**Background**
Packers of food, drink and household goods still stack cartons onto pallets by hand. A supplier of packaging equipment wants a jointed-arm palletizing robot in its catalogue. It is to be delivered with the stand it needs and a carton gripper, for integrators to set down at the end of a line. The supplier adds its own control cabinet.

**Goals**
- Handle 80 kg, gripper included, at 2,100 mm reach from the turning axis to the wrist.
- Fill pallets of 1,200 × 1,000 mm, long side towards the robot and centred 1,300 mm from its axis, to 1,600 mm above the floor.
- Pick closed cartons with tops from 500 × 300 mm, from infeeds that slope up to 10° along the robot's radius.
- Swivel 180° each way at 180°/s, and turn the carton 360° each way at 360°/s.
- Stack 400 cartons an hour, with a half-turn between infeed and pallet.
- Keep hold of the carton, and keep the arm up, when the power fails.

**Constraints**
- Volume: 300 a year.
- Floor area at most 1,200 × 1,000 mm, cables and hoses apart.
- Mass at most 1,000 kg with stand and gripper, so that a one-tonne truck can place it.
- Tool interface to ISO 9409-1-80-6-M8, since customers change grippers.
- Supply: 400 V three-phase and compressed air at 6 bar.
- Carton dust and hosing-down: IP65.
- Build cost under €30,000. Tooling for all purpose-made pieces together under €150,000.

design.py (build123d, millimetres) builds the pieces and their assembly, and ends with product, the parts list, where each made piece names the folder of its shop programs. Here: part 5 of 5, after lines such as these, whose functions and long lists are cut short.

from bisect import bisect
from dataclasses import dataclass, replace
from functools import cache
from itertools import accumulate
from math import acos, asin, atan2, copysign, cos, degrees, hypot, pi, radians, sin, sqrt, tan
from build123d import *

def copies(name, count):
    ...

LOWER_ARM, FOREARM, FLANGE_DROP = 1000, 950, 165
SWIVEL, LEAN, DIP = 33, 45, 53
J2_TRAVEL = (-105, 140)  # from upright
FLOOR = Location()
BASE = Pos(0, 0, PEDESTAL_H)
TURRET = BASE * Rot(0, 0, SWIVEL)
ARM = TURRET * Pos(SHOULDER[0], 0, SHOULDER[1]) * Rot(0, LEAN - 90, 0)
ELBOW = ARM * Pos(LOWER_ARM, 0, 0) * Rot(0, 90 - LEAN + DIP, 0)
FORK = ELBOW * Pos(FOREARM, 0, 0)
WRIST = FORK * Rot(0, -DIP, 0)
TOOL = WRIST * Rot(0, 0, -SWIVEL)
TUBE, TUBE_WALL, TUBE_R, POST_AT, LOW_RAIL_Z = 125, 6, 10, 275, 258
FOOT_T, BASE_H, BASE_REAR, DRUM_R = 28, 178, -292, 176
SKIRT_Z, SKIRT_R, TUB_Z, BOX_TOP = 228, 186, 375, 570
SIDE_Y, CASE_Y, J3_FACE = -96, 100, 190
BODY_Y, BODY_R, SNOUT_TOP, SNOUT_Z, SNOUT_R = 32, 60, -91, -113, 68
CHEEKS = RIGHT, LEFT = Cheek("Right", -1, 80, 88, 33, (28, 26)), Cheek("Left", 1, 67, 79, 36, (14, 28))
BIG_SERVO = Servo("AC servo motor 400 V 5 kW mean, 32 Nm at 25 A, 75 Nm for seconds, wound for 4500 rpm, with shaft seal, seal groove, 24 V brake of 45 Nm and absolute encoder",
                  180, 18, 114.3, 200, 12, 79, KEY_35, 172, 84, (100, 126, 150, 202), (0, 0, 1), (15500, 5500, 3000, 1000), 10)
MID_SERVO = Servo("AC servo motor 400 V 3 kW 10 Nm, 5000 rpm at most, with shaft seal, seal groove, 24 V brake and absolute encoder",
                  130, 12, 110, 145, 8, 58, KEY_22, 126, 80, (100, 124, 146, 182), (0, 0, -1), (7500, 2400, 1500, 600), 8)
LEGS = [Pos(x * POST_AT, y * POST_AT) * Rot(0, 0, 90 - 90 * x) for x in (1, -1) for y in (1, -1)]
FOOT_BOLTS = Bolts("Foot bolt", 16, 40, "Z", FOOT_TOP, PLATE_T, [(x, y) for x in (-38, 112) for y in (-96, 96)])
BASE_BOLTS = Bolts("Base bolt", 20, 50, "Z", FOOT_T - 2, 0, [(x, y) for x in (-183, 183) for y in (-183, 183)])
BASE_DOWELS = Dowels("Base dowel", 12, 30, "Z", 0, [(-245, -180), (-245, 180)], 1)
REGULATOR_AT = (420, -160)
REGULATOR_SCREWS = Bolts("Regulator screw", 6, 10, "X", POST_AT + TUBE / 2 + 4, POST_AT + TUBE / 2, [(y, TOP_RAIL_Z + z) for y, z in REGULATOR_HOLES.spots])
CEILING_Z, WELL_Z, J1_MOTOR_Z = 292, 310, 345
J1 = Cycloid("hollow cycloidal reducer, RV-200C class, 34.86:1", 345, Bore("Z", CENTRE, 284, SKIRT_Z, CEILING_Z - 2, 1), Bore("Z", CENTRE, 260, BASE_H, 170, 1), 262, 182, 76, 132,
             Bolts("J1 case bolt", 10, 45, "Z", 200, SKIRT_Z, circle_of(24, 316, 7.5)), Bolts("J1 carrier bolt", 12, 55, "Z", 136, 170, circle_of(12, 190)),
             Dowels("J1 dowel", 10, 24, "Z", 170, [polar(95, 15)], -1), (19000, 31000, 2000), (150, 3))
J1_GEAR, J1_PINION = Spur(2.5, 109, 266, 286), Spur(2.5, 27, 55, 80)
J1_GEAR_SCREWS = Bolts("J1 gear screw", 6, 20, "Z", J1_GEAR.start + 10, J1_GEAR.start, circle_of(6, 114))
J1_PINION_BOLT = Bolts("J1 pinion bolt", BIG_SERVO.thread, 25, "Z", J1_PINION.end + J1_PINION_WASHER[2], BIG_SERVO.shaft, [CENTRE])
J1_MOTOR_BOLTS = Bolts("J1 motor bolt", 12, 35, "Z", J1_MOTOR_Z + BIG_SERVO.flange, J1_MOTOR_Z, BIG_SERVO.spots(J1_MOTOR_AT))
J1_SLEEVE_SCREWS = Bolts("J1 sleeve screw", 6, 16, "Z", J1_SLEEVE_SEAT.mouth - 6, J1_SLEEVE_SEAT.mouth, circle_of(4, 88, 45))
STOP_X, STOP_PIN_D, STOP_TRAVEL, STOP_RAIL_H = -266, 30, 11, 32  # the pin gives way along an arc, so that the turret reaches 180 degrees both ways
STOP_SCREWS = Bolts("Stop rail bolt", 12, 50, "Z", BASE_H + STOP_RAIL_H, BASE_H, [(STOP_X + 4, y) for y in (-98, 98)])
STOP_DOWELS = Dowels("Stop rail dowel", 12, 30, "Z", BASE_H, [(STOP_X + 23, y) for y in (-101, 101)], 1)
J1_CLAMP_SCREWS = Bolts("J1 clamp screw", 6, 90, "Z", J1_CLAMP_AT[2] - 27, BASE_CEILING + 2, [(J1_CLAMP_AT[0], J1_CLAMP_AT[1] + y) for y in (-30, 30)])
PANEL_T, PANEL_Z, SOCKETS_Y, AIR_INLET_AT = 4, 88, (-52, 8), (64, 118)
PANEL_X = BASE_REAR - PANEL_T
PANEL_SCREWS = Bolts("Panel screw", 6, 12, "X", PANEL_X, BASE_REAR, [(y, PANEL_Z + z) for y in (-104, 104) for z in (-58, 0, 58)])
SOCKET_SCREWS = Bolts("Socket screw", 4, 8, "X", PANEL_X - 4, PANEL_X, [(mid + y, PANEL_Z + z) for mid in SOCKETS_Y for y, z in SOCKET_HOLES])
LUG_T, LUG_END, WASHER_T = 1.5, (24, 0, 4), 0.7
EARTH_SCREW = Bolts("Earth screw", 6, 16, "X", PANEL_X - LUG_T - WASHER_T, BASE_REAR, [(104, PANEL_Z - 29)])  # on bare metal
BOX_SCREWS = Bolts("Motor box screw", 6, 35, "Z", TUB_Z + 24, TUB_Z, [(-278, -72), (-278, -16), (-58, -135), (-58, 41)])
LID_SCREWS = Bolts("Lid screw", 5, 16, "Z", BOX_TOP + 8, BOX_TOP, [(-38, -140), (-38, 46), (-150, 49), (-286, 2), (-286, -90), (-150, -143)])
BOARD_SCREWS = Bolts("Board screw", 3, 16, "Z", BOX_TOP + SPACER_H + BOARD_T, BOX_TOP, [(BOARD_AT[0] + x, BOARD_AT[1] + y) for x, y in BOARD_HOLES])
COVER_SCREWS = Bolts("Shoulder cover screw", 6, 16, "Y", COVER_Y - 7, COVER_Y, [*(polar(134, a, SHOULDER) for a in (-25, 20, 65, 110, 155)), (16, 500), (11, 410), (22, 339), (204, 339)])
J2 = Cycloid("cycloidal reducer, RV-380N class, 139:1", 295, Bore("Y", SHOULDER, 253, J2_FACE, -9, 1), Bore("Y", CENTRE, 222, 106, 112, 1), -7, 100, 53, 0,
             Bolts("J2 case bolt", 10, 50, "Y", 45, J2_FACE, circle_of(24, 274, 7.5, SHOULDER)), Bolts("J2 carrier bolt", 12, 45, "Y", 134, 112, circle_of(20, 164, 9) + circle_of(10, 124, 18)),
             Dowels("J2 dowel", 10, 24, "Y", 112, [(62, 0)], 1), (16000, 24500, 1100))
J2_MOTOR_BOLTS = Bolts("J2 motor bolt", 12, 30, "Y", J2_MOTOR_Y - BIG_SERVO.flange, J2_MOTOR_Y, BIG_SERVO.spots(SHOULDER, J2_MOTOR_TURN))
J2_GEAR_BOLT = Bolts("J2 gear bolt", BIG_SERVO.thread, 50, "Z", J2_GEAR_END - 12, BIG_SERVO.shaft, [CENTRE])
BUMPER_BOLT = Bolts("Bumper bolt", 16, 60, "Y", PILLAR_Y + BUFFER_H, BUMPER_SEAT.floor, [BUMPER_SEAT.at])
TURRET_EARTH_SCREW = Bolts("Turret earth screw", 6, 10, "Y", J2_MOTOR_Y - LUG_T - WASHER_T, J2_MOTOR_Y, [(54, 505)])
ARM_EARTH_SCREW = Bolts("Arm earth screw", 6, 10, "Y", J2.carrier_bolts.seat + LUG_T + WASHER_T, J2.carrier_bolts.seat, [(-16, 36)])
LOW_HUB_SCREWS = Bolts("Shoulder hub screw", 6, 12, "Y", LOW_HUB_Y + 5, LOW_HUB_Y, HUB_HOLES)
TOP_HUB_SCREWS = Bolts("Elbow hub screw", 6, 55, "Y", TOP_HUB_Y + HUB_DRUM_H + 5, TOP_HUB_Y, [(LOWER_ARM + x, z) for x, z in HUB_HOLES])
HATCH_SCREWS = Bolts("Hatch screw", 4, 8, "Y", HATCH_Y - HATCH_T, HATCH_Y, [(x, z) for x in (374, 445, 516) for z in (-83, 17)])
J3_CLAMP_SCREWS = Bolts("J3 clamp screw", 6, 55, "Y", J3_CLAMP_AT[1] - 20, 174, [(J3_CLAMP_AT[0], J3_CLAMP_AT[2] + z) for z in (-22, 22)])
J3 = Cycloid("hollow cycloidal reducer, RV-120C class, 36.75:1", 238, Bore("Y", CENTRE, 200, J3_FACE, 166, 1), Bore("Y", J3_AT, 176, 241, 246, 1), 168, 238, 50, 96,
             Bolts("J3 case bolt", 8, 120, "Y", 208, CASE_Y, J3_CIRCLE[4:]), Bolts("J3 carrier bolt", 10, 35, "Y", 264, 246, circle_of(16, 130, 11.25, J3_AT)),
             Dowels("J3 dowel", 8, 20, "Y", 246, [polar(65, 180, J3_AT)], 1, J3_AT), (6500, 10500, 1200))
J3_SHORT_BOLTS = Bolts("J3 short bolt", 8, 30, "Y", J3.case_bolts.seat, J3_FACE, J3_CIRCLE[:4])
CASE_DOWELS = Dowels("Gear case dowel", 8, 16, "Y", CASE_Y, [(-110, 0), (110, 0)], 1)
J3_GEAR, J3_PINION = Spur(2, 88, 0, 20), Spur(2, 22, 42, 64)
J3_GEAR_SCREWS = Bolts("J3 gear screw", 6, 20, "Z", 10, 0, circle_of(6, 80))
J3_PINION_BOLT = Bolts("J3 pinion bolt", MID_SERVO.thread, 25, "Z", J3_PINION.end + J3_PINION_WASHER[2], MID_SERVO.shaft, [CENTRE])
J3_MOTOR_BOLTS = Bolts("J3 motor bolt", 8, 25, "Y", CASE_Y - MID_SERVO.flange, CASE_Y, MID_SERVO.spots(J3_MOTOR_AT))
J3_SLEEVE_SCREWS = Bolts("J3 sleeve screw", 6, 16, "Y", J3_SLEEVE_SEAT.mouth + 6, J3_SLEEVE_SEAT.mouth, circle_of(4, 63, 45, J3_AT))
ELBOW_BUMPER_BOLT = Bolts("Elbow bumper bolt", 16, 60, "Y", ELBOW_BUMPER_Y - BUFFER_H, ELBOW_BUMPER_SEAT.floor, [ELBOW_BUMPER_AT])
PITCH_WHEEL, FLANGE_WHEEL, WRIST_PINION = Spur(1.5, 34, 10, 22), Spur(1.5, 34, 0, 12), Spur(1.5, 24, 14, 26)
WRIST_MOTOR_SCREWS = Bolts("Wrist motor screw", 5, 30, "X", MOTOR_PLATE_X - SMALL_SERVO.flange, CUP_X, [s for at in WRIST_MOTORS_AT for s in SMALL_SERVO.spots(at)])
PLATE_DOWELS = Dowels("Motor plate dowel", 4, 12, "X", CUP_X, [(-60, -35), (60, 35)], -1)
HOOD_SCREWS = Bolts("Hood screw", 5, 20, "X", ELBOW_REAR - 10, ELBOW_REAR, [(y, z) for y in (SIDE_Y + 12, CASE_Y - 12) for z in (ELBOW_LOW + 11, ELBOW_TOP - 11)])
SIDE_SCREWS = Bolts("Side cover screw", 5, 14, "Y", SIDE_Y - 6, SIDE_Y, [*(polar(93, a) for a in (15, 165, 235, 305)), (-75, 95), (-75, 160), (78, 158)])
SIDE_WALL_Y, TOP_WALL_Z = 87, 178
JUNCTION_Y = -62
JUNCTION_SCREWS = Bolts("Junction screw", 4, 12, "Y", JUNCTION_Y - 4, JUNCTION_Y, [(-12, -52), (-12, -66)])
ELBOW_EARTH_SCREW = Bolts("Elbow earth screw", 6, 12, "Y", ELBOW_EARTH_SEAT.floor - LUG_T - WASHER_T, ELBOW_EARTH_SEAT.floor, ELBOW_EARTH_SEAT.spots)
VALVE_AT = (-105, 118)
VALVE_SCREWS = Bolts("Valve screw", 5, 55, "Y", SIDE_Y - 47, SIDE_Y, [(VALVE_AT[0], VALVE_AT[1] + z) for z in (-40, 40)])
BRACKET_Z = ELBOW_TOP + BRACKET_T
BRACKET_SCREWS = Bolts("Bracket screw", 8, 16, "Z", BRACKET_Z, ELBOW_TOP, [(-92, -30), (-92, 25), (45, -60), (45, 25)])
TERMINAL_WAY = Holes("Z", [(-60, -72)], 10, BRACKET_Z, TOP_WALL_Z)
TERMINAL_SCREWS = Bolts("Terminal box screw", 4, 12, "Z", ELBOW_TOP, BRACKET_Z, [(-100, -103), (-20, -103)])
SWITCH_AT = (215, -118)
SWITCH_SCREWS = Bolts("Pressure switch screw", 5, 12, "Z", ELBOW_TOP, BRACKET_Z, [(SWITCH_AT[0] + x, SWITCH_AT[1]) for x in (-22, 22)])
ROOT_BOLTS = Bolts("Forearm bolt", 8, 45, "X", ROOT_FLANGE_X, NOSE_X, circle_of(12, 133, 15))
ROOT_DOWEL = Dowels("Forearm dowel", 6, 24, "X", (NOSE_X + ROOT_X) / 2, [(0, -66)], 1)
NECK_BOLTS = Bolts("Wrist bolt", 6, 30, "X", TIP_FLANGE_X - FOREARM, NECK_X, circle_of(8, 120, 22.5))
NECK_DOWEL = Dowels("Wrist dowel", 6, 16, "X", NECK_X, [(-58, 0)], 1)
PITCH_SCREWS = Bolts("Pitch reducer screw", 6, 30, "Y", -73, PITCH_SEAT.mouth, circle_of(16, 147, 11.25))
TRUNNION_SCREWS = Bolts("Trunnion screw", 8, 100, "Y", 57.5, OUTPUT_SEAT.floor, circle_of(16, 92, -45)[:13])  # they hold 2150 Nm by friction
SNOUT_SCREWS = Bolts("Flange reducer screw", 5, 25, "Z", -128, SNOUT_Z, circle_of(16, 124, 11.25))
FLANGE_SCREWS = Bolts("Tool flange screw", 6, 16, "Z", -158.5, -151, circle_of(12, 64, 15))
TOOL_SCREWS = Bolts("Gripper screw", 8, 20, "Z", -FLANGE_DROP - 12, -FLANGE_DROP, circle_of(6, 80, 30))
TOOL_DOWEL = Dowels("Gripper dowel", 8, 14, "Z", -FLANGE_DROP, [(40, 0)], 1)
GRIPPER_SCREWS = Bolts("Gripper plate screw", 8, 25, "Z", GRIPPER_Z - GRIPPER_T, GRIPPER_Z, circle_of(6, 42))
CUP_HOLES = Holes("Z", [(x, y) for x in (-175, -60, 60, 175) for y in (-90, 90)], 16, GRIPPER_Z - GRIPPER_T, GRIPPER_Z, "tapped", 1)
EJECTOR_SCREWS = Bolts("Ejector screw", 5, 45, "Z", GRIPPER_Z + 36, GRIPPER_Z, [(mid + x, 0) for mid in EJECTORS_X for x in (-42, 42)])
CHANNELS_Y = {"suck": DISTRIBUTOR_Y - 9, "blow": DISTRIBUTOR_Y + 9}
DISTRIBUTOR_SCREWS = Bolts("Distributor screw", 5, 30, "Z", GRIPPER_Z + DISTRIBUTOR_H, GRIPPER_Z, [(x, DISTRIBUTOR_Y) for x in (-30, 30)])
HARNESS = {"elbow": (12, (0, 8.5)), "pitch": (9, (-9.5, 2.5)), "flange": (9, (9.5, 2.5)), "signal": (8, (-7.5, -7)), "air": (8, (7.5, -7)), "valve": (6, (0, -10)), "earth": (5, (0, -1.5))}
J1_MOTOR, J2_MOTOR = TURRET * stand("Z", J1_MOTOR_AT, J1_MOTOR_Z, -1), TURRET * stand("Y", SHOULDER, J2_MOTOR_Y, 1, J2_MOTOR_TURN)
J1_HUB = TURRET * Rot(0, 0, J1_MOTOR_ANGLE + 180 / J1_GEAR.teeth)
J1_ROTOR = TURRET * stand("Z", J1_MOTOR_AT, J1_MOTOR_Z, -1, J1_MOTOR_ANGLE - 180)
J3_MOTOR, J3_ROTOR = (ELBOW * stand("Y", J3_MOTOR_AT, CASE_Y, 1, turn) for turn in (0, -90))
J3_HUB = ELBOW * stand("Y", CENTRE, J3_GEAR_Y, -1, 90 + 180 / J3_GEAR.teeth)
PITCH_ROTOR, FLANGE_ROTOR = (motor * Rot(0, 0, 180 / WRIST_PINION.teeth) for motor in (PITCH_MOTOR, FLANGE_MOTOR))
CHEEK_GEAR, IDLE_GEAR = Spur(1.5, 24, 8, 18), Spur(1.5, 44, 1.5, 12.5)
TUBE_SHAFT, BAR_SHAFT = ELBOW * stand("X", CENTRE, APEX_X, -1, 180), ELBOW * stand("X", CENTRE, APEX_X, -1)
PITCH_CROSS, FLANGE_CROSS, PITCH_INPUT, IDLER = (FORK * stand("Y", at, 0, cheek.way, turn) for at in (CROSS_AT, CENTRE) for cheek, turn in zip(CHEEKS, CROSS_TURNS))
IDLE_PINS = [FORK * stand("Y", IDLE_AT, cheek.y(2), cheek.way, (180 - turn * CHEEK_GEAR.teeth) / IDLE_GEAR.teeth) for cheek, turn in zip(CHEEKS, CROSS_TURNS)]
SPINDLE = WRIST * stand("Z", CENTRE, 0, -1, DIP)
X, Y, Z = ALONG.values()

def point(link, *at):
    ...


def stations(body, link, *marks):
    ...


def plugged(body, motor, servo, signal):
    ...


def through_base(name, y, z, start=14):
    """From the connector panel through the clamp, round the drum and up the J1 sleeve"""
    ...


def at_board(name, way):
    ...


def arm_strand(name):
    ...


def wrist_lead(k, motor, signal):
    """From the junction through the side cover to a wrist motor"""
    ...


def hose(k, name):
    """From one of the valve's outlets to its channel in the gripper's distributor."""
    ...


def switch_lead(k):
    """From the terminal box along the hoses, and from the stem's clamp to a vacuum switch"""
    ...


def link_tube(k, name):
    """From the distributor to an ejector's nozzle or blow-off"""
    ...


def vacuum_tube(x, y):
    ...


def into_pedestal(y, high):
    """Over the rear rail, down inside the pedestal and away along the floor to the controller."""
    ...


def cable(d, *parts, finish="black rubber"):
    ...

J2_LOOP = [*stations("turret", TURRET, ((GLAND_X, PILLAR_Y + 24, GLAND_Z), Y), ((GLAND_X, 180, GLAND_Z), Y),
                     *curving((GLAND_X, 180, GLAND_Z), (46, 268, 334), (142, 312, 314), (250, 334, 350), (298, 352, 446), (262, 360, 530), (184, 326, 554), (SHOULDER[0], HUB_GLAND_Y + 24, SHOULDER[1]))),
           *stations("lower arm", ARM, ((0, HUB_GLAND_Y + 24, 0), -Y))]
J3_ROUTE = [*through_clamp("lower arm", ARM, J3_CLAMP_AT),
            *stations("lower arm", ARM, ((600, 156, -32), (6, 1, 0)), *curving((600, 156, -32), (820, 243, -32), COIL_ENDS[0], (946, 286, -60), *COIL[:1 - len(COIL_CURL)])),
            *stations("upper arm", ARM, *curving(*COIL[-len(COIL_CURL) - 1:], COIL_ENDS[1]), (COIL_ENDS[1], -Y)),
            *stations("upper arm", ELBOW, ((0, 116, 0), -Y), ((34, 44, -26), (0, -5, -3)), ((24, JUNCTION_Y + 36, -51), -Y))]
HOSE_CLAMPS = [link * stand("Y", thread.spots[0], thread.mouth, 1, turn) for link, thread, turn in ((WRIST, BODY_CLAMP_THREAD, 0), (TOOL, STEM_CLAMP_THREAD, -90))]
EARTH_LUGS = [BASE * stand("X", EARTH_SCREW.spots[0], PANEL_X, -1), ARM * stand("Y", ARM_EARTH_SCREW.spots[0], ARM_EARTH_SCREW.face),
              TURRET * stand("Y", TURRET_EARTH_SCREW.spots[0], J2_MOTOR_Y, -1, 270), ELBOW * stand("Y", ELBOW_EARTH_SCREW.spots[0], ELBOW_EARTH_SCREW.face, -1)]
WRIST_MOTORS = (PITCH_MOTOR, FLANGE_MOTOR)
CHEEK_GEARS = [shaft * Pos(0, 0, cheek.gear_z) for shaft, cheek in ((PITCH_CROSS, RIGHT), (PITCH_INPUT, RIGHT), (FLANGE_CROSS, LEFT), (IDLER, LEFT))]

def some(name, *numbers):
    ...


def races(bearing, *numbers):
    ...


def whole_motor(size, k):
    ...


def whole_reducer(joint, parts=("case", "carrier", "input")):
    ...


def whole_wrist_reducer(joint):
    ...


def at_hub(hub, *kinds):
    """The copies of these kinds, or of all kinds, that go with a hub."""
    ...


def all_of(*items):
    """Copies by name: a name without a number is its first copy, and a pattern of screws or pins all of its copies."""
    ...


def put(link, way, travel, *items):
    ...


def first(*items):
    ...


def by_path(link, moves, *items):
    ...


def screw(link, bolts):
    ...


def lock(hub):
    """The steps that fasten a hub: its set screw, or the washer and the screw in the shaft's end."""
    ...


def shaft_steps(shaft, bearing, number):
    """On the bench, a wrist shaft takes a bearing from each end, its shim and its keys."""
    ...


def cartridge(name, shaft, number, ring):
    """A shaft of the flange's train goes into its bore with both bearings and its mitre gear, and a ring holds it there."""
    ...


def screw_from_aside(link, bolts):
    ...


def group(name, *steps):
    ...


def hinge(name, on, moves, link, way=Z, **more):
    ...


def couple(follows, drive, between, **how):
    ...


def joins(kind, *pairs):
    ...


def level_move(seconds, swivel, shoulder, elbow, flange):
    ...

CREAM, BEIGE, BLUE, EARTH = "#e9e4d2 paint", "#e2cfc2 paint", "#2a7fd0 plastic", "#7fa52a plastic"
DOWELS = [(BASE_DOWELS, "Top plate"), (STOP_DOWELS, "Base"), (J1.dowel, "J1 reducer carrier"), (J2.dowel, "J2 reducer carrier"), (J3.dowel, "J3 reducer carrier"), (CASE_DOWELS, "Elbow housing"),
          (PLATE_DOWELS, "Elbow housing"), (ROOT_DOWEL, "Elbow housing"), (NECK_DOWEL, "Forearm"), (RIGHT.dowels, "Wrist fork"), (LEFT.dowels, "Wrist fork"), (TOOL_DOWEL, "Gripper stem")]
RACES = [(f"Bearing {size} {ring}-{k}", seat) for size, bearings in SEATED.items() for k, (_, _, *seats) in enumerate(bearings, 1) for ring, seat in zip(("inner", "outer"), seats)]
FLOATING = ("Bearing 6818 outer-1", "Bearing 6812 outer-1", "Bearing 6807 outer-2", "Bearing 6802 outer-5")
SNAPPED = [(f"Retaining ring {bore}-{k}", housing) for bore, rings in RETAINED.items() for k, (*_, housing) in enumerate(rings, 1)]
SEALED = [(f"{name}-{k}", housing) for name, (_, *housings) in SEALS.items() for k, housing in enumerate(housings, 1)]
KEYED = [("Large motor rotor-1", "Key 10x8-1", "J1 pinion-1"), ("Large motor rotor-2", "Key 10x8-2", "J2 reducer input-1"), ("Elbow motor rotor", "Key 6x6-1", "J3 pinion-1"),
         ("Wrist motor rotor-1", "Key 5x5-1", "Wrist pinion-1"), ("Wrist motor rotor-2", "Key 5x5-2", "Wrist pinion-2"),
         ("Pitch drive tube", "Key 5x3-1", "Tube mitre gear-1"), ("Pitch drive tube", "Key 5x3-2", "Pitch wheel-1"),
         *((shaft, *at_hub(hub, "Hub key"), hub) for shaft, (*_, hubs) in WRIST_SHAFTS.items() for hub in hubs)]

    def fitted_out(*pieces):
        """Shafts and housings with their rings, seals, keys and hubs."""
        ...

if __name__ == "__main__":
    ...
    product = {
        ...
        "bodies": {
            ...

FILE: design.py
            "J3 input": all_of(fitted_out("J3 reducer input"), "J3 centre gear", J3_GEAR_SCREWS),
            "J3 rotor": all_of(fitted_out("Elbow motor rotor"), "J3 pinion washer", J3_PINION_BOLT),
            "pitch rotor": fitted_out("Wrist motor rotor-1"),
            "pitch tube": fitted_out("Pitch drive tube"),
            "pitch cross": fitted_out("Pitch cross shaft"),
            "pitch idle": fitted_out("Idle gear-1"),
            "pitch input": fitted_out("Pitch reducer input"),
            "wrist": all_of(fitted_out("Wrist body", "Trunnion", "Flange reducer case"), "Pitch reducer output", copies("Pitch input bearing", 2), TRUNNION_SCREWS,
                            copies("Flange main bearing", 2), "Flange reducer O-ring", SNOUT_SCREWS, "Grease nipple-6", "Hose clamp-1"),
            "flange rotor": fitted_out("Wrist motor rotor-2"),
            "flange shaft": fitted_out("Flange drive shaft"),
            "flange cross": fitted_out("Flange cross shaft-1"),
            "flange idle": fitted_out("Idle gear-2"),
            "idler": fitted_out("Flange cross shaft-2"),
            "spindle": fitted_out("Spindle"),
            "flange": all_of("Tool flange", "Flange reducer output", copies("Flange input bearing", 2), FLANGE_SCREWS, "Drain plug-6", "Gripper stem", TOOL_SCREWS, TOOL_DOWEL, "Hose clamp-2", "Gripper plate", GRIPPER_SCREWS,
                             copies("Ejector", 2), EJECTOR_SCREWS, copies("Vacuum switch", 2), "Distributor", DISTRIBUTOR_SCREWS, copies("Cup holder", 8), copies("Suction cup", 8)),
        },
        "joins": [
            # MAG fillet welds; the rails run round the pedestal from post to post
            *joins("weld", (copies("Post", 4), "Top plate"), *((f"Foot-{k}", f"Post-{k}") for k in range(1, 5)), ("Front rail", some("Post", 1, 2)), ("Hose rod", "Valve bracket"),
                   *((f"Gusset-{k}", [f"Post-{(k + 1) // 2}", f"Foot-{(k + 1) // 2}"]) for k in range(1, 9)),
                   *((f"Rail-{k}", some("Post", *((1, 2), (1, 3), (3, 4), (2, 4))[k % 4])) for k in range(1, 8))),
            # Round dowels are m6 in H7 holes, but drawn size on size
            *joins("press", *DOWELS, *((key, shaft) for shaft, key, _ in KEYED), *(pair for pair in RACES if pair[0] not in FLOATING), *SEALED, ("Stop pin", "Stop shoe"),
                   (all_of("Tube mitre gear", "Pitch wheel"), "Pitch drive tube"), ("Flange wheel", "Flange drive shaft"),
                   *((copies(f"{joint} edge bush", 2), f"{joint} cable sleeve") for joint in ("J1", "J3"))),
            *joins("snap", *SNAPPED),
        ],
        "joints": [
            hinge("swivel", "frame", "turret", BASE * Pos(0, 0, SKIRT_Z), range=[-180 - SWIVEL, 180 - SWIVEL]),
            hinge("shoulder", "turret", "lower arm", ARM, Y, range=[lean - LEAN for lean in J2_TRAVEL]),
            hinge("elbow", "lower arm", "upper arm", ELBOW, Y, range=[bend - (90 - LEAN + DIP) for bend in (-90, 155)]),
            hinge("pitch", "upper arm", "wrist", WRIST, Y, range=[bend - (90 - DIP) for bend in (-120, 120)]),
            hinge("flange", "wrist", "flange", TOOL * Pos(0, 0, SNOUT_Z), range=[-360, 360]),
            hinge("J1 input", "turret", "J1 input", J1_HUB * Pos(0, 0, CEILING_Z)),
            hinge("J1 rotor", "turret", "J1 rotor", J1_ROTOR),
            hinge("J2 rotor", "turret", "J2 rotor", J2_MOTOR),
            *(hinge(name, "upper arm", name, shaft) for name, shaft in {
                "J3 input": J3_HUB, "J3 rotor": J3_ROTOR, "pitch rotor": PITCH_ROTOR, "pitch tube": TUBE_SHAFT, "pitch cross": PITCH_CROSS, "pitch idle": IDLE_PINS[0], "pitch input": PITCH_INPUT,
                "flange rotor": FLANGE_ROTOR, "flange shaft": BAR_SHAFT, "flange cross": FLANGE_CROSS, "flange idle": IDLE_PINS[1]}.items()),
            hinge("idler", "wrist", "idler", IDLER),
            hinge("spindle", "wrist", "spindle", SPINDLE),
            hinge("stop pin", "frame", "stop pin", BASE * Pos(0, 0, BASE_H), range=[-STOP_TRAVEL, STOP_TRAVEL]),
        ],
        "stops": [{"joint": "stop pin", "at": end, "between": ["Stop shoe-1", "Stop rail-1"]} for end in (-STOP_TRAVEL, STOP_TRAVEL)],
        "followers": [{"joint": "stop pin", "between": ["Stop pin-1", *copies("Horn buffer", 2)], "pushed": True}],

        "couples": [
            couple("J1 input", "swivel", ("J1 reducer input", "J1 reducer carrier"), ratio=-34.86, unit=True),
            couple("J1 rotor", "J1 input", ("J1 pinion", "J1 centre gear"), ratio=J1_GEAR.teeth / J1_PINION.teeth),
            couple("J2 rotor", "shoulder", ("J2 reducer input", "J2 reducer carrier"), ratio=139, unit=True),
            couple("J3 input", "elbow", ("J3 reducer input", "J3 reducer carrier"), ratio=36.75, unit=True),
            couple("J3 rotor", "J3 input", ("J3 pinion", "J3 centre gear"), ratio=J3_GEAR.teeth / J3_PINION.teeth),
            couple("pitch input", "pitch", ("Pitch reducer input", "Pitch reducer output"), ratio=119, unit=True),
            couple("pitch idle", "pitch input", ("Idle gear-1", "Cheek gear-2"), ratio=-CHEEK_GEAR.teeth / IDLE_GEAR.teeth),
            couple("pitch cross", "pitch idle", ("Cheek gear-1", "Idle gear-1"), ratio=-IDLE_GEAR.teeth / CHEEK_GEAR.teeth),
            couple("pitch tube", "pitch cross", ("Tube mitre gear", "Pitch mitre gear"), ratio=-1),
            couple("pitch rotor", "pitch tube", ("Wrist pinion-1", "Pitch wheel"), ratio=PITCH_WHEEL.teeth / WRIST_PINION.teeth),
            couple("spindle", "flange", ("Flange reducer input", "Flange reducer output"), ratio=41, unit=True),
            couple("idler", "spindle", ("Small mitre gear-3", "Small mitre gear-4"), ratio=-1),
            couple("flange idle", "idler", ("Idle gear-2", "Cheek gear-4"), ratio=-CHEEK_GEAR.teeth / IDLE_GEAR.teeth),  # this mesh also takes up the pitch's angle, as the drive's "with" says
            couple("flange cross", "flange idle", ("Cheek gear-3", "Idle gear-2"), ratio=-IDLE_GEAR.teeth / CHEEK_GEAR.teeth),
            couple("flange shaft", "flange cross", ("Small mitre gear-1", "Small mitre gear-2"), ratio=-1),
            couple("flange rotor", "flange shaft", ("Wrist pinion-2", "Flange wheel"), ratio=FLANGE_WHEEL.teeth / WRIST_PINION.teeth),
        ],
        # Motor torque x ratio x efficiency (arm 0.8, wrist 0.7), or less where the reducer's limit for mean torque, or for starts and stops, says so
        "drives": [
            {"joint": "swivel", "by": ["Large motor stator-1", "Large motor rotor-1"], "rated": 1960, "peak": 4900, "speed": 180, "brake": True},
            {"joint": "shoulder", "by": ["Large motor stator-2", "Large motor rotor-2"], "rated": 3550, "peak": 8000, "speed": 180, "brake": True},
            {"joint": "elbow", "by": ["Elbow motor stator-1", "Elbow motor rotor-1"], "rated": 1170, "peak": 2940, "speed": 175, "brake": True},
            {"joint": "pitch", "by": ["Wrist motor stator-1", "Wrist motor rotor-1"], "rated": 375, "peak": 1029, "speed": 180, "brake": True},
            {"joint": "flange", "by": ["Wrist motor stator-2", "Wrist motor rotor-2"], "rated": 130, "peak": 390, "speed": 360, "brake": True, "with": "pitch"},
        ],
        "tools": [{"on": "Tool flange-1", "at": point(TOOL, 0, 0, -FLANGE_DROP), "payload_kg": 80}],
        # Rails, all fused in the controller's cabinet, whose two-channel stop circuit cuts the amplifiers and lets the brakes fall in:
        #   400 V three-phase, one amplifier and one screened torsion cable an axis, by the power socket: J1 and J2 25 A (58 peak), 4 mm2 in a 14 cable each;
        #     J3 7 A (20 peak), 1.5 mm2 in a 12 cable, and each wrist motor 2.5 A (7.5 peak), 0.75 mm2 in a 9 cable, to the junction and on from there on a 10 and two 8 leads
        #   24 V 4 A, one brake output an axis, on a pair in each motor's cable
        #   5 V 0.6 A and a serial line to each encoder, by the signal socket and an 8 cable to the battery board, from there on 6 leads to J1 and J2 and on the
        #     arm's 8 cable to the junction and three 6 leads; the board's lithium cell keeps the turn counters while the cabinet is off
        #   24 V 0.3 A for the valve's three coils and the inputs of the pressure switch and both vacuum switches, by the signal socket and the arm's 6 cable to the terminal box
        #   Protective earth: a 16 mm2 lead to the base's own screw, a core in each motor's cable, and 4 mm2 leads from the power socket to the turret's screw
        #     and to the lower arm's, and from there by the junction to the elbow's
        #   Air at 6 bar from the shop's main to the filter regulator, through the base and the arm to the valve and its pressure switch. One hose feeds both ejectors' nozzles;
        #     the other blows into the cups behind the check valves, and lets the carton go. The arm lifts only when both vacuum switches report -0.6 bar
        "cables": [
            cable(14, through_base("J1", SOCKETS_Y[0] + 8, 120), plugged("turret", J1_MOTOR, BIG_SERVO, False)),
            cable(14, through_base("J2", SOCKETS_Y[0] - 8, 120), stations("turret", TURRET, ((70, -44, 392), (1, 0, 2))), plugged("turret", J2_MOTOR, BIG_SERVO, False)),
            *(cable(HARNESS[name][0], through_base(name, SOCKETS_Y[0] + y, z), arm_strand(name)) for name, y, z in (("elbow", 0, 78), ("pitch", 10, 90), ("flange", -10, 90))),
            cable(8, through_base("signal", SOCKETS_Y[1], 104), stations("turret", TURRET, ((-44, -44, 372), (-1, -4, 6)), ((-44, -77, 470), Z), ((-56, -77, 552), Z)), at_board("controller", -1)),
            cable(6, at_board("J1", 1), stations("turret", TURRET, ((-58, 2, 545), -Z), ((-44, -4, 456), -Z), ((-46, -34, 428), (-1, -3, 0))), plugged("turret", J1_MOTOR, BIG_SERVO, True)),
            cable(6, at_board("J2", 1), stations("turret", TURRET, ((-44, -56, 540), -Z), ((-46, -62, 374), -Z), ((-20, -62, 350), X), ((36, -58, 420), (1, 0, 3))), plugged("turret", J2_MOTOR, BIG_SERVO, True)),
            cable(8, at_board("arm", 1), stations("turret", TURRET, ((-46, 2, 540), -Z), ((-52, 12, 374), -Z), ((-26, 14, 349), (4, 1, 0))), arm_strand("signal")),
            cable(10, stations("upper arm", ELBOW, ((34, JUNCTION_Y - 10, -42), -Y), ((42, -112, 0), (1, 0, 5)), ((44, -94, 62), (0, 1, 3)), ((60, -78, 124), (2, 2, 1))),
                  plugged("upper arm", J3_MOTOR, MID_SERVO, False)),
            cable(6, stations("upper arm", ELBOW, ((34, JUNCTION_Y - 10, -58), -Y), ((56, -110, -12), (1, 0, 4)), ((56, -92, 42), (0, 2, 4)), ((66, -80, 82), (2, 0, 4))), plugged("upper arm", J3_MOTOR, MID_SERVO, True)),
            *(cable(6 if k > 1 else 8, wrist_lead(k, WRIST_MOTORS[k % 2], k > 1)) for k in range(4)),
            cable(6, through_base("valve", SOCKETS_Y[1], 116), arm_strand("valve")[:-1],
                  stations("upper arm", ELBOW, ((62, -40, -14), (0, -1, 1)), ((52, -66, 90), Z), ((0, -66, 160), -X), ((-36, -70, 156), -X),
                           ((*TERMINAL_WAY.spots[0], TOP_WALL_Z), Z), ((*TERMINAL_WAY.spots[0], BRACKET_Z), Z))),
            cable(4, stations("upper arm", ELBOW, ((-116, -120, 236), -X), ((-186, -124, 214), -Z), ((VALVE_AT[0] - 21, -128, 160), X))),
            cable(4, stations("upper arm", ELBOW, ((-10, -100, 212), X), ((SWITCH_AT[0] - 32, -110, 212), X))),
            cable(8, stations("frame", FLOOR, ((REGULATOR_AT[0], REGULATOR_AT[1] - 32, 612), -Y), ((330, -352, 500), (-2, -1, -1.6)), ((40, -330, 362), (-4, 1, 0)), ((-200, -170, 345), (-2, 1, 0)),
                              ((-380, -40, 352), (-3, 1, 1)), ((-500, 40, 720), Z)), stations("frame", BASE, ((-400, 60, 150), (3, 0, 1)), ((PANEL_X - 22, *AIR_INLET_AT), X)), finish=BLUE),
            cable(8, through_base("air", *AIR_INLET_AT, 16), arm_strand("air")[:-1],
                  stations("upper arm", ELBOW, ((44, -36, 6), (-1, -2, 3)), ((-10, -56, 54), -X), ((-76, -40, 66), (-2, 1, 2)), ((VALVE_AT[0], -70, VALVE_AT[1]), -Y),
                        ((VALVE_AT[0], SIDE_Y, VALVE_AT[1]), -Y)), finish=BLUE),
            *(cable(8, hose(k, name), finish=BLUE) for k, name in enumerate(CHANNELS_Y)),
            *(cable(6, link_tube(k, name), finish=BLUE) for k in range(2) for name in CHANNELS_Y),
            *(cable(4, switch_lead(k)) for k in range(2)),
            *(cable(6, vacuum_tube(*at), finish=BLUE) for at in CUP_HOLES.spots),
            *(cable(20, stations("frame", BASE, ((PANEL_X - 126, y, PANEL_Z - 22), -X), ((-510, y, -60), -Z)), into_pedestal(y + 60, 10)) for y in SOCKETS_Y),
            cable(7, stations("frame", EARTH_LUGS[0], (LUG_END, X)), stations("frame", BASE, ((-390, 140, 20), (-3, -1, -2)), ((-490, 70, -150), -Z)), into_pedestal(90, 4), finish=EARTH),
            cable(5, through_base("turret earth", SOCKETS_Y[0] - 12, 104), stations("turret", TURRET, ((48, -40, 396), (1, 0, 4))), stations("turret", EARTH_LUGS[2], (LUG_END, -X)), finish=EARTH),
            cable(5, through_base("earth", SOCKETS_Y[0], 100), arm_strand("earth")[:len(J2_LOOP) + 2], stations("lower arm", ARM, ((34, 160, 36), (0, -3, 1))), stations("lower arm", EARTH_LUGS[1], (LUG_END, -X)), finish=EARTH),
            cable(5, stations("lower arm", EARTH_LUGS[1], (LUG_END, X)), stations("lower arm", ARM, ((56, 158, 34), X), ((150, 154, 10), (8, -0.5, -2))), arm_strand("earth")[-len(J3_ROUTE) - 1:], finish=EARTH),
            cable(5, stations("upper arm", ELBOW, ((28, JUNCTION_Y - 4, -34), Z)), stations("upper arm", EARTH_LUGS[3], (LUG_END, -X)), finish=EARTH),
            cable(10, stations("frame", FLOOR, ((-620, -110, 5), X), ((-400, -110, 330), (1, 0, 2)), ((-200, -110, 386), (3, 0, -1)), ((0, -150, 330), X), ((230, -100, 380), (3, 1, 2)),
                               ((REGULATOR_AT[0], -60, 560), (1, 0, 3)), ((REGULATOR_AT[0], REGULATOR_AT[1] + 32, 612), -Y)), finish=BLUE),
            cable(4, stations("upper arm", ELBOW, ((VALVE_AT[0] + 32, SIDE_Y - 36, VALVE_AT[1] - 10), X), ((40, -180, 186), (3, -1, 3)), ((SWITCH_AT[0] - 32, -128, 226), X)), finish=BLUE),
        ],
        "order": [
            first(copies("Floor plate", 4)), put(FLOOR, Z, 100, copies("Anchor", 8)),
            group("pedestal", first("Top plate"), put(FLOOR, -Z, 100, copies("Post", 4)), *(put(FLOOR, -Z, 750, rail) for rail in all_of("Front rail", copies("Rail", 7))),
                  put(FLOOR, -Z, 50, copies("Foot", 4)), put(FLOOR, X, 100, some("Gusset", 1, 3)), put(FLOOR, -X, 100, some("Gusset", 5, 7)),
                  put(FLOOR, Y, 100, some("Gusset", 2, 6)), put(FLOOR, -Y, 100, some("Gusset", 4, 8))),
            put(FLOOR, Z, 100, "@pedestal"), *(by_path(leg, [Z * 60, X * 400 if abs(point(leg, *at, 0).Y) < POST_AT else Y * 4 * at[1]], f"Foot bolt-{4 * k + i + 1}")
                                              for k, leg in enumerate(LEGS) for i, at in enumerate(FOOT_BOLTS.spots)),
            put(FLOOR, X, 100, "Filter regulator"), screw(FLOOR, REGULATOR_SCREWS), put(BASE, Z, 50, BASE_DOWELS),
            # Each reducer takes its pin first, while its carrier's back lies free on the press
            group("swivel", first(whole_reducer("J1")), put(BASE, -Z, 40, J1.dowel), put(BASE, Z, 100, "J1 case O-ring", "J1 lip seal"),
                  put(BASE, Z, 80, "J1 centre gear"), screw(BASE, J1_GEAR_SCREWS), put(BASE, Z, 40, races("6818", 1)),
                  group("turret", first("Turret"), put(BASE, -Z, 100, "J1 hub seal"), put(TURRET, -Y, 200, "Horn buffer-1"), put(TURRET, Y, 100, "Horn buffer-2")),
                  put(BASE, Z, 120, "@turret"), screw(BASE, J1.case_bolts), put(BASE, -Z, 40, "J1 carrier O-ring"),
                  group("base", first("Base"), put(BASE, Z, 40, "Stop shoe", STOP_DOWELS), put(BASE, Z, 40, "Stop pin"), put(BASE, Z, 100, "Stop rail"), screw(BASE, STOP_SCREWS),
                        put(BASE, Y, 50, "Drain plug-1")),
                  put(BASE, -Z, 120, "@base"), screw(BASE, J1.carrier_bolts),
                  group("J1 sleeve", first("J1 cable sleeve"), put(BASE, Z, 180, "J1 sleeve O-ring", "J1 edge bush-2"), put(BASE, -Z, 30, "J1 edge bush-1")),
                  put(BASE, -Z, 330, "@J1 sleeve"), screw(BASE, J1_SLEEVE_SCREWS), put(BASE, -Z, 170, "J1 harness clamp"), screw(BASE, J1_CLAMP_SCREWS)),
            put(BASE, Z, 100, "@swivel"), *screw_from_aside(BASE, BASE_BOLTS),
            group("J1 motor", first(whole_motor("Large", 1)), put(J1_ROTOR, Z, 100, "Motor O-ring-1"), put(J1_ROTOR, X, 30, "Key 10x8-1"), put(J1_ROTOR, Z, 90, "J1 pinion"),
                  put(J1_ROTOR, Z, 20, "J1 pinion washer"), screw(J1_ROTOR, J1_PINION_BOLT)),
            put(TURRET, Z, 480, "@J1 motor"), screw(TURRET, J1_MOTOR_BOLTS),
            group("J2 reducer", first(whole_reducer("J2", ("case", "carrier"))), put(ARM, -Y, 50, "J2 case O-ring"), put(ARM, Y, 40, "J2 carrier O-ring", J2.dowel)),
            put(ARM, Y, 300, "@J2 reducer"), screw(TURRET, J2.case_bolts),
            group("J2 motor", first(whole_motor("Large", 2)), put(J2_MOTOR, Z, 100, "Motor O-ring-2"), put(J2_MOTOR, X, 30, "Key 10x8-2"), put(J2_MOTOR, Z, 90, "J2 reducer input"), screw(J2_MOTOR, J2_GEAR_BOLT)),
            put(TURRET, -Y, 300, "@J2 motor"), screw(TURRET, J2_MOTOR_BOLTS), put(TURRET, -Y, 250, "Earth lug-3"), put(TURRET, -Y, 250, "Toothed washer-3"), screw(TURRET, TURRET_EARTH_SCREW),
            put(TURRET, Y, 200, "Bumper-1", "Bumper sleeve-1"), screw(TURRET, BUMPER_BOLT), put(TURRET, Y, 200, "Harness gland-1"),
            group("lower arm", first("Lower arm"), put(ARM, -Y, 80, copies("Stop hole plug", 3)), put(ARM, -X, 60, "Drain plug-2"), put(ARM, X, 60, "Drain plug-3"),
                  put(ARM, Y, 100, "Earth lug-2"), put(ARM, Y, 100, "Toothed washer-2"), screw(ARM, ARM_EARTH_SCREW), put(ARM, -Y, 60, "Bumper-2", "Bumper sleeve-2"), screw(ARM, ELBOW_BUMPER_BOLT)),
            put(ARM, Y, 300, "@lower arm"), screw(ARM, J2.carrier_bolts),
            group("upper arm",
                  group("elbow drive", first(whole_reducer("J3")), put(ELBOW, Y, 40, J3.dowel), put(ELBOW, -Y, 100, "J3 case O-ring", "J3 lip seal"), put(ELBOW, -Y, 80, "J3 centre gear"), screw(J3_HUB, J3_GEAR_SCREWS),
                        put(ELBOW, -Y, 40, races("6812", 1)), group("gear case", first("Gear case"), put(ELBOW, Y, 100, "J3 hub seal")), put(ELBOW, -Y, 120, "@gear case"), screw(ELBOW, J3_SHORT_BOLTS)),
                  first("Elbow housing"), put(ELBOW, Y, 30, CASE_DOWELS), put(ELBOW, Y, 60, "@elbow drive"), screw(ELBOW, J3.case_bolts), put(ELBOW, Y, 40, "J3 carrier O-ring"),
                  group("J3 motor", first(whole_motor("Elbow", 1)), put(J3_ROTOR, Z, 80, "Motor O-ring-3"), put(J3_ROTOR, X, 30, "Key 6x6"), put(J3_ROTOR, Z, 60, "J3 pinion"),
                        put(J3_ROTOR, Z, 20, "J3 pinion washer"), screw(J3_ROTOR, J3_PINION_BOLT)),
                  put(ELBOW, -Y, 280, "@J3 motor"), screw(ELBOW, J3_MOTOR_BOLTS)),
            put(ARM, -Y, 300, "@upper arm"), screw(ARM, J3.carrier_bolts),
            group("J3 sleeve", first("J3 cable sleeve"), put(ARM, -Y, 170, "J3 sleeve O-ring", "J3 edge bush-2"), put(ARM, Y, 30, "J3 edge bush-1")),
            put(ARM, Y, 230, "@J3 sleeve"), screw(ARM, J3_SLEEVE_SCREWS), put(ARM, -Y, 120, "J3 harness clamp"), screw(ARM, J3_CLAMP_SCREWS),
            # The forearm takes both shafts on the bench, where either end of each can be backed under the press
            group("forearm", first("Forearm"), put(ELBOW, X, 30, races("6807", 1)), put(ELBOW, X, 30, "Retaining ring 47-1"), put(ELBOW, X, 30, "Tube seal-1", NECK_DOWEL, "Wrist O-ring"),
                  group("pitch tube", first("Pitch drive tube"), put(ELBOW, X, 30, races("6902", 1)), put(ELBOW, X, 30, "Retaining ring 28")),
                  put(ELBOW, -X, 680, "@pitch tube"), put(ELBOW, X, 50, "Tube shim-1"), by_path(TUBE_SHAFT, [X * 2.5, Z * -60], "Key 5x3-1"), put(ELBOW, X, 40, "Tube mitre gear"), *lock("Tube mitre gear-1"),
                  put(ELBOW, -X, 880, "Flange drive shaft"), put(ELBOW, X, 40, "Mesh shim-1"), by_path(BAR_SHAFT, [X * 3.5, Z * -40], "Hub key-1"), put(ELBOW, X, 40, "Small mitre gear-1"), *lock("Small mitre gear-1")),
            put(ELBOW, X, 40, ROOT_DOWEL), put(ELBOW, X, 40, "Forearm shim"), put(ELBOW, X, 240, "@forearm"), *screw_from_aside(ELBOW, ROOT_BOLTS),
            put(ELBOW, -X, 160, races("6807", 2)), put(ELBOW, -X, 160, "Tube shim-2", "Tube seal-2"), by_path(TUBE_SHAFT, [X * 3, Z * 150], "Key 5x3-2"), put(ELBOW, -X, 150, "Pitch wheel"),
            by_path(BAR_SHAFT, [X * 6, Z * 150], "Hub key-2"), put(ELBOW, -X, 150, "Flange wheel"), put(ELBOW, -X, 130, at_hub("Flange wheel-1", "Mesh shim")), put(ELBOW, -X, 130, races("6802", 5)),
            group("motor plate", first("Motor plate"), put(ELBOW, -X, 30, "Drain plug-5", copies("Wrist motor O-ring", 2))), put(ELBOW, -X, 130, PLATE_DOWELS), put(ELBOW, -X, 120, "@motor plate"),
            *(step for k, rotor in ((1, PITCH_ROTOR), (2, FLANGE_ROTOR)) for step in (
                group(f"wrist motor {k}", first(whole_motor("Wrist", k)), put(rotor, X, 30, f"Key 5x5-{k}"), put(rotor, Z, 50, f"Wrist pinion-{k}"), *lock(f"Wrist pinion-{k}")),
                put(ELBOW, -X, 150, f"@wrist motor {k}"))),
            screw(ELBOW, WRIST_MOTOR_SCREWS),
            group("wrist", first("Wrist fork"), put(FORK, Y, 50, "Pitch lip seal-2", LEFT.dowels), put(FORK, -Y, 30, RIGHT.dowels),
                  group("pitch cross", *shaft_steps("Pitch cross shaft", "6003", 1)), put(FORK, -Y, 80, "@pitch cross"), put(FORK, -Y, 40, "Retaining ring 35"),
                  by_path(FORK, [Y * 28.6, X * -130], "Pitch mitre gear"), *lock("Pitch mitre gear-1"), *cartridge("flange cross", "Flange cross shaft-1", 1, 2),
                  group("wrist body", first("Wrist body"), *cartridge("spindle", "Spindle", 5, 4), put(WRIST, X, 50, "Grease nipple-6"),
                        group("flange reducer", first(whole_wrist_reducer("Flange")), put(WRIST, Z, 30, "Flange reducer O-ring"), put(WRIST, -Z, 30, "Flange lip seal")),
                        put(WRIST, -Z, 60, "@flange reducer"), screw(WRIST, SNOUT_SCREWS), put(WRIST, -Z, 30, "Tool flange"), screw(WRIST, FLANGE_SCREWS), put(WRIST, -Z, 30, "Drain plug-6")),
                  put(WRIST, -Z, 170, "@wrist body"),
                  group("pitch reducer", first(whole_wrist_reducer("Pitch")), put(FORK, Y, 40, "Pitch reducer O-ring", "Pitch lip seal-1"), by_path(PITCH_INPUT, [X * 4, Z * 30], at_hub("Cheek gear-2", "Hub key"))),
                  put(FORK, -Y, 80, "@pitch reducer"), screw(FORK, PITCH_SCREWS),
                  group("trunnion", first("Trunnion"), put(FORK, -Y, 50, races("6822", 1)), *cartridge("idler", "Flange cross shaft-2", 3, 3)), put(FORK, Y, 70, "@trunnion"), screw(FORK, TRUNNION_SCREWS),
                  *(step for k, gear in enumerate(CHEEK_GEARS, 1) for step in (put(gear, Z, 30, f"Cheek gear-{k}"), *lock(f"Cheek gear-{k}"))),
                  *(step for k, (cheek, pin) in enumerate(zip(CHEEKS, IDLE_PINS), 1) for step in (
                      group(f"idle gear {k}", first(f"Idle gear-{k}"), put(pin, -Z, 20, races("6802", 2 * k - 1)), put(pin, Z, 20, f"Idle spacer-{k}"), put(pin, Z, 20, races("6802", 2 * k)),
                            put(pin, -Z, 30, f"Idle pin-{k}"), put(pin, Z, 20, at_hub(f"Idle pin-{k}")), put(pin, Z, 40, f"{cheek.side} cheek cover"), screw(FORK, cheek.pin_screw)),
                      put(pin, Z, 50, f"@idle gear {k}"), screw(FORK, cheek.screws))),
                  put(FORK, Y, 80, "Grease nipple-4"), put(FORK, Z, 80, "Hose eye"), put(FORK, -Z, 80, "Drain plug-4")),
            put(FORK, X, 120, "@wrist"), *screw_from_aside(FORK, NECK_BOLTS),
            put(ELBOW, -Y, 100, "Junction", "Earth lug-4", "Grease nipple-5"), screw(ELBOW, JUNCTION_SCREWS), put(ELBOW, -Y, 40, "Toothed washer-4"), screw(ELBOW, ELBOW_EARTH_SCREW),
            put(ELBOW, -Y, 60, "Side cover"), screw(ELBOW, SIDE_SCREWS), put(ELBOW, -X, 100, "Hood"), screw(ELBOW, HOOD_SCREWS),
            put(ARM, Y, 50, "Shoulder hub cover", "Elbow hub cover"), screw(ARM, LOW_HUB_SCREWS), screw(ARM, TOP_HUB_SCREWS), put(ARM, Y, 50, "Harness gland-2"),
            put(ARM, -Y, 50, "Hatch"), screw(ARM, HATCH_SCREWS),
            put(TURRET, Z, 400, "Motor box"), screw(TURRET, BOX_SCREWS), put(TURRET, Z, 30, copies("Board spacer", 4)), put(TURRET, Z, 50, "Battery board"), screw(TURRET, BOARD_SCREWS),
            put(TURRET, Z, 200, "Lid"), screw(TURRET, LID_SCREWS), put(TURRET, -Y, 120, "Shoulder cover"), screw(TURRET, COVER_SCREWS),
            put(TURRET, -Y, 50, "Grease nipple-1"), put(TURRET, Z, 50, "Grease nipple-2"), put(ELBOW, X, 50, "Grease nipple-3"),
            put(BASE, -X, 80, "Connector panel"), screw(BASE, PANEL_SCREWS), put(BASE, -X, 80, "Air inlet", "Earth lug-1"), put(BASE, -X, 80, "Toothed washer-1"), screw(BASE, EARTH_SCREW),
            *(put(BASE, -X, 80, f"Panel socket-{k}", f"Panel plug-{k}") for k in (1, 2)), screw(BASE, SOCKET_SCREWS),
            put(ELBOW, -Y, 80, "Valve"), screw(ELBOW, VALVE_SCREWS),
            group("bracket", first("Valve bracket"), put(ELBOW, -Z, 30, "Hose rod"), put(ELBOW, Z, 60, "Terminal box", "Pressure switch"), screw(ELBOW, TERMINAL_SCREWS), screw(ELBOW, SWITCH_SCREWS)),
            put(ELBOW, Z, 60, "@bracket"), screw(ELBOW, BRACKET_SCREWS),
            group("stem", first("Gripper stem"), put(TOOL, Z, 30, TOOL_DOWEL)), put(TOOL, -Z, 40, "@stem"), screw(TOOL, TOOL_SCREWS),
            group("gripper", first("Gripper plate"), put(TOOL, Z, 60, copies("Ejector", 2), "Distributor"), screw(TOOL, EJECTOR_SCREWS), screw(TOOL, DISTRIBUTOR_SCREWS),
                  put(TOOL, Z, 40, copies("Vacuum switch", 2)), *(put(TOOL, -Z, 50, f"Cup holder-{k}", f"Suction cup-{k}") for k in range(1, 9))),
            put(TOOL, -Z, 80, "@gripper"), screw(TOOL, GRIPPER_SCREWS), *(put(clamp, Z, 60, f"Hose clamp-{k}") for k, clamp in enumerate(HOSE_CLAMPS, 1)),
        ],
        # One cycle: lift a carton, swing to the pallet, set it down turned, and come back
        "show": [level_move(0.8, 0, -25, -5, 0), level_move(1.5, -120, -20, -15, 90), level_move(0.9, -120, 25, -15, 90), level_move(0.8, -120, -25, -5, 90),
                 level_move(1.6, 62, -25, -5, 0), level_move(0.7, 0, -25, -5, 0), level_move(0.7, 0, 0, 0, 0)],
        "carries": [{"on": ["Tool flange-1"], "newtons": 785}],
        "stands": False,
        "mounted": all_of(copies("Floor plate", 4), copies("Anchor", 8)),
        "spec": {"grams": 540000 + 330000,
                 "volts": 400, "mates": [["Tool flange-1", "PCD 80"]],
                 "flows": [{"of": "air", "bar": 0.6, "in": point(TOOL, *CUP_HOLES.spots[0], CUP_HOLES.mouth - 66), "out": point(TOOL, *CUP_HOLES.spots[0], CUP_HOLES.mouth + 24), "bore": 3.5}]},
    }
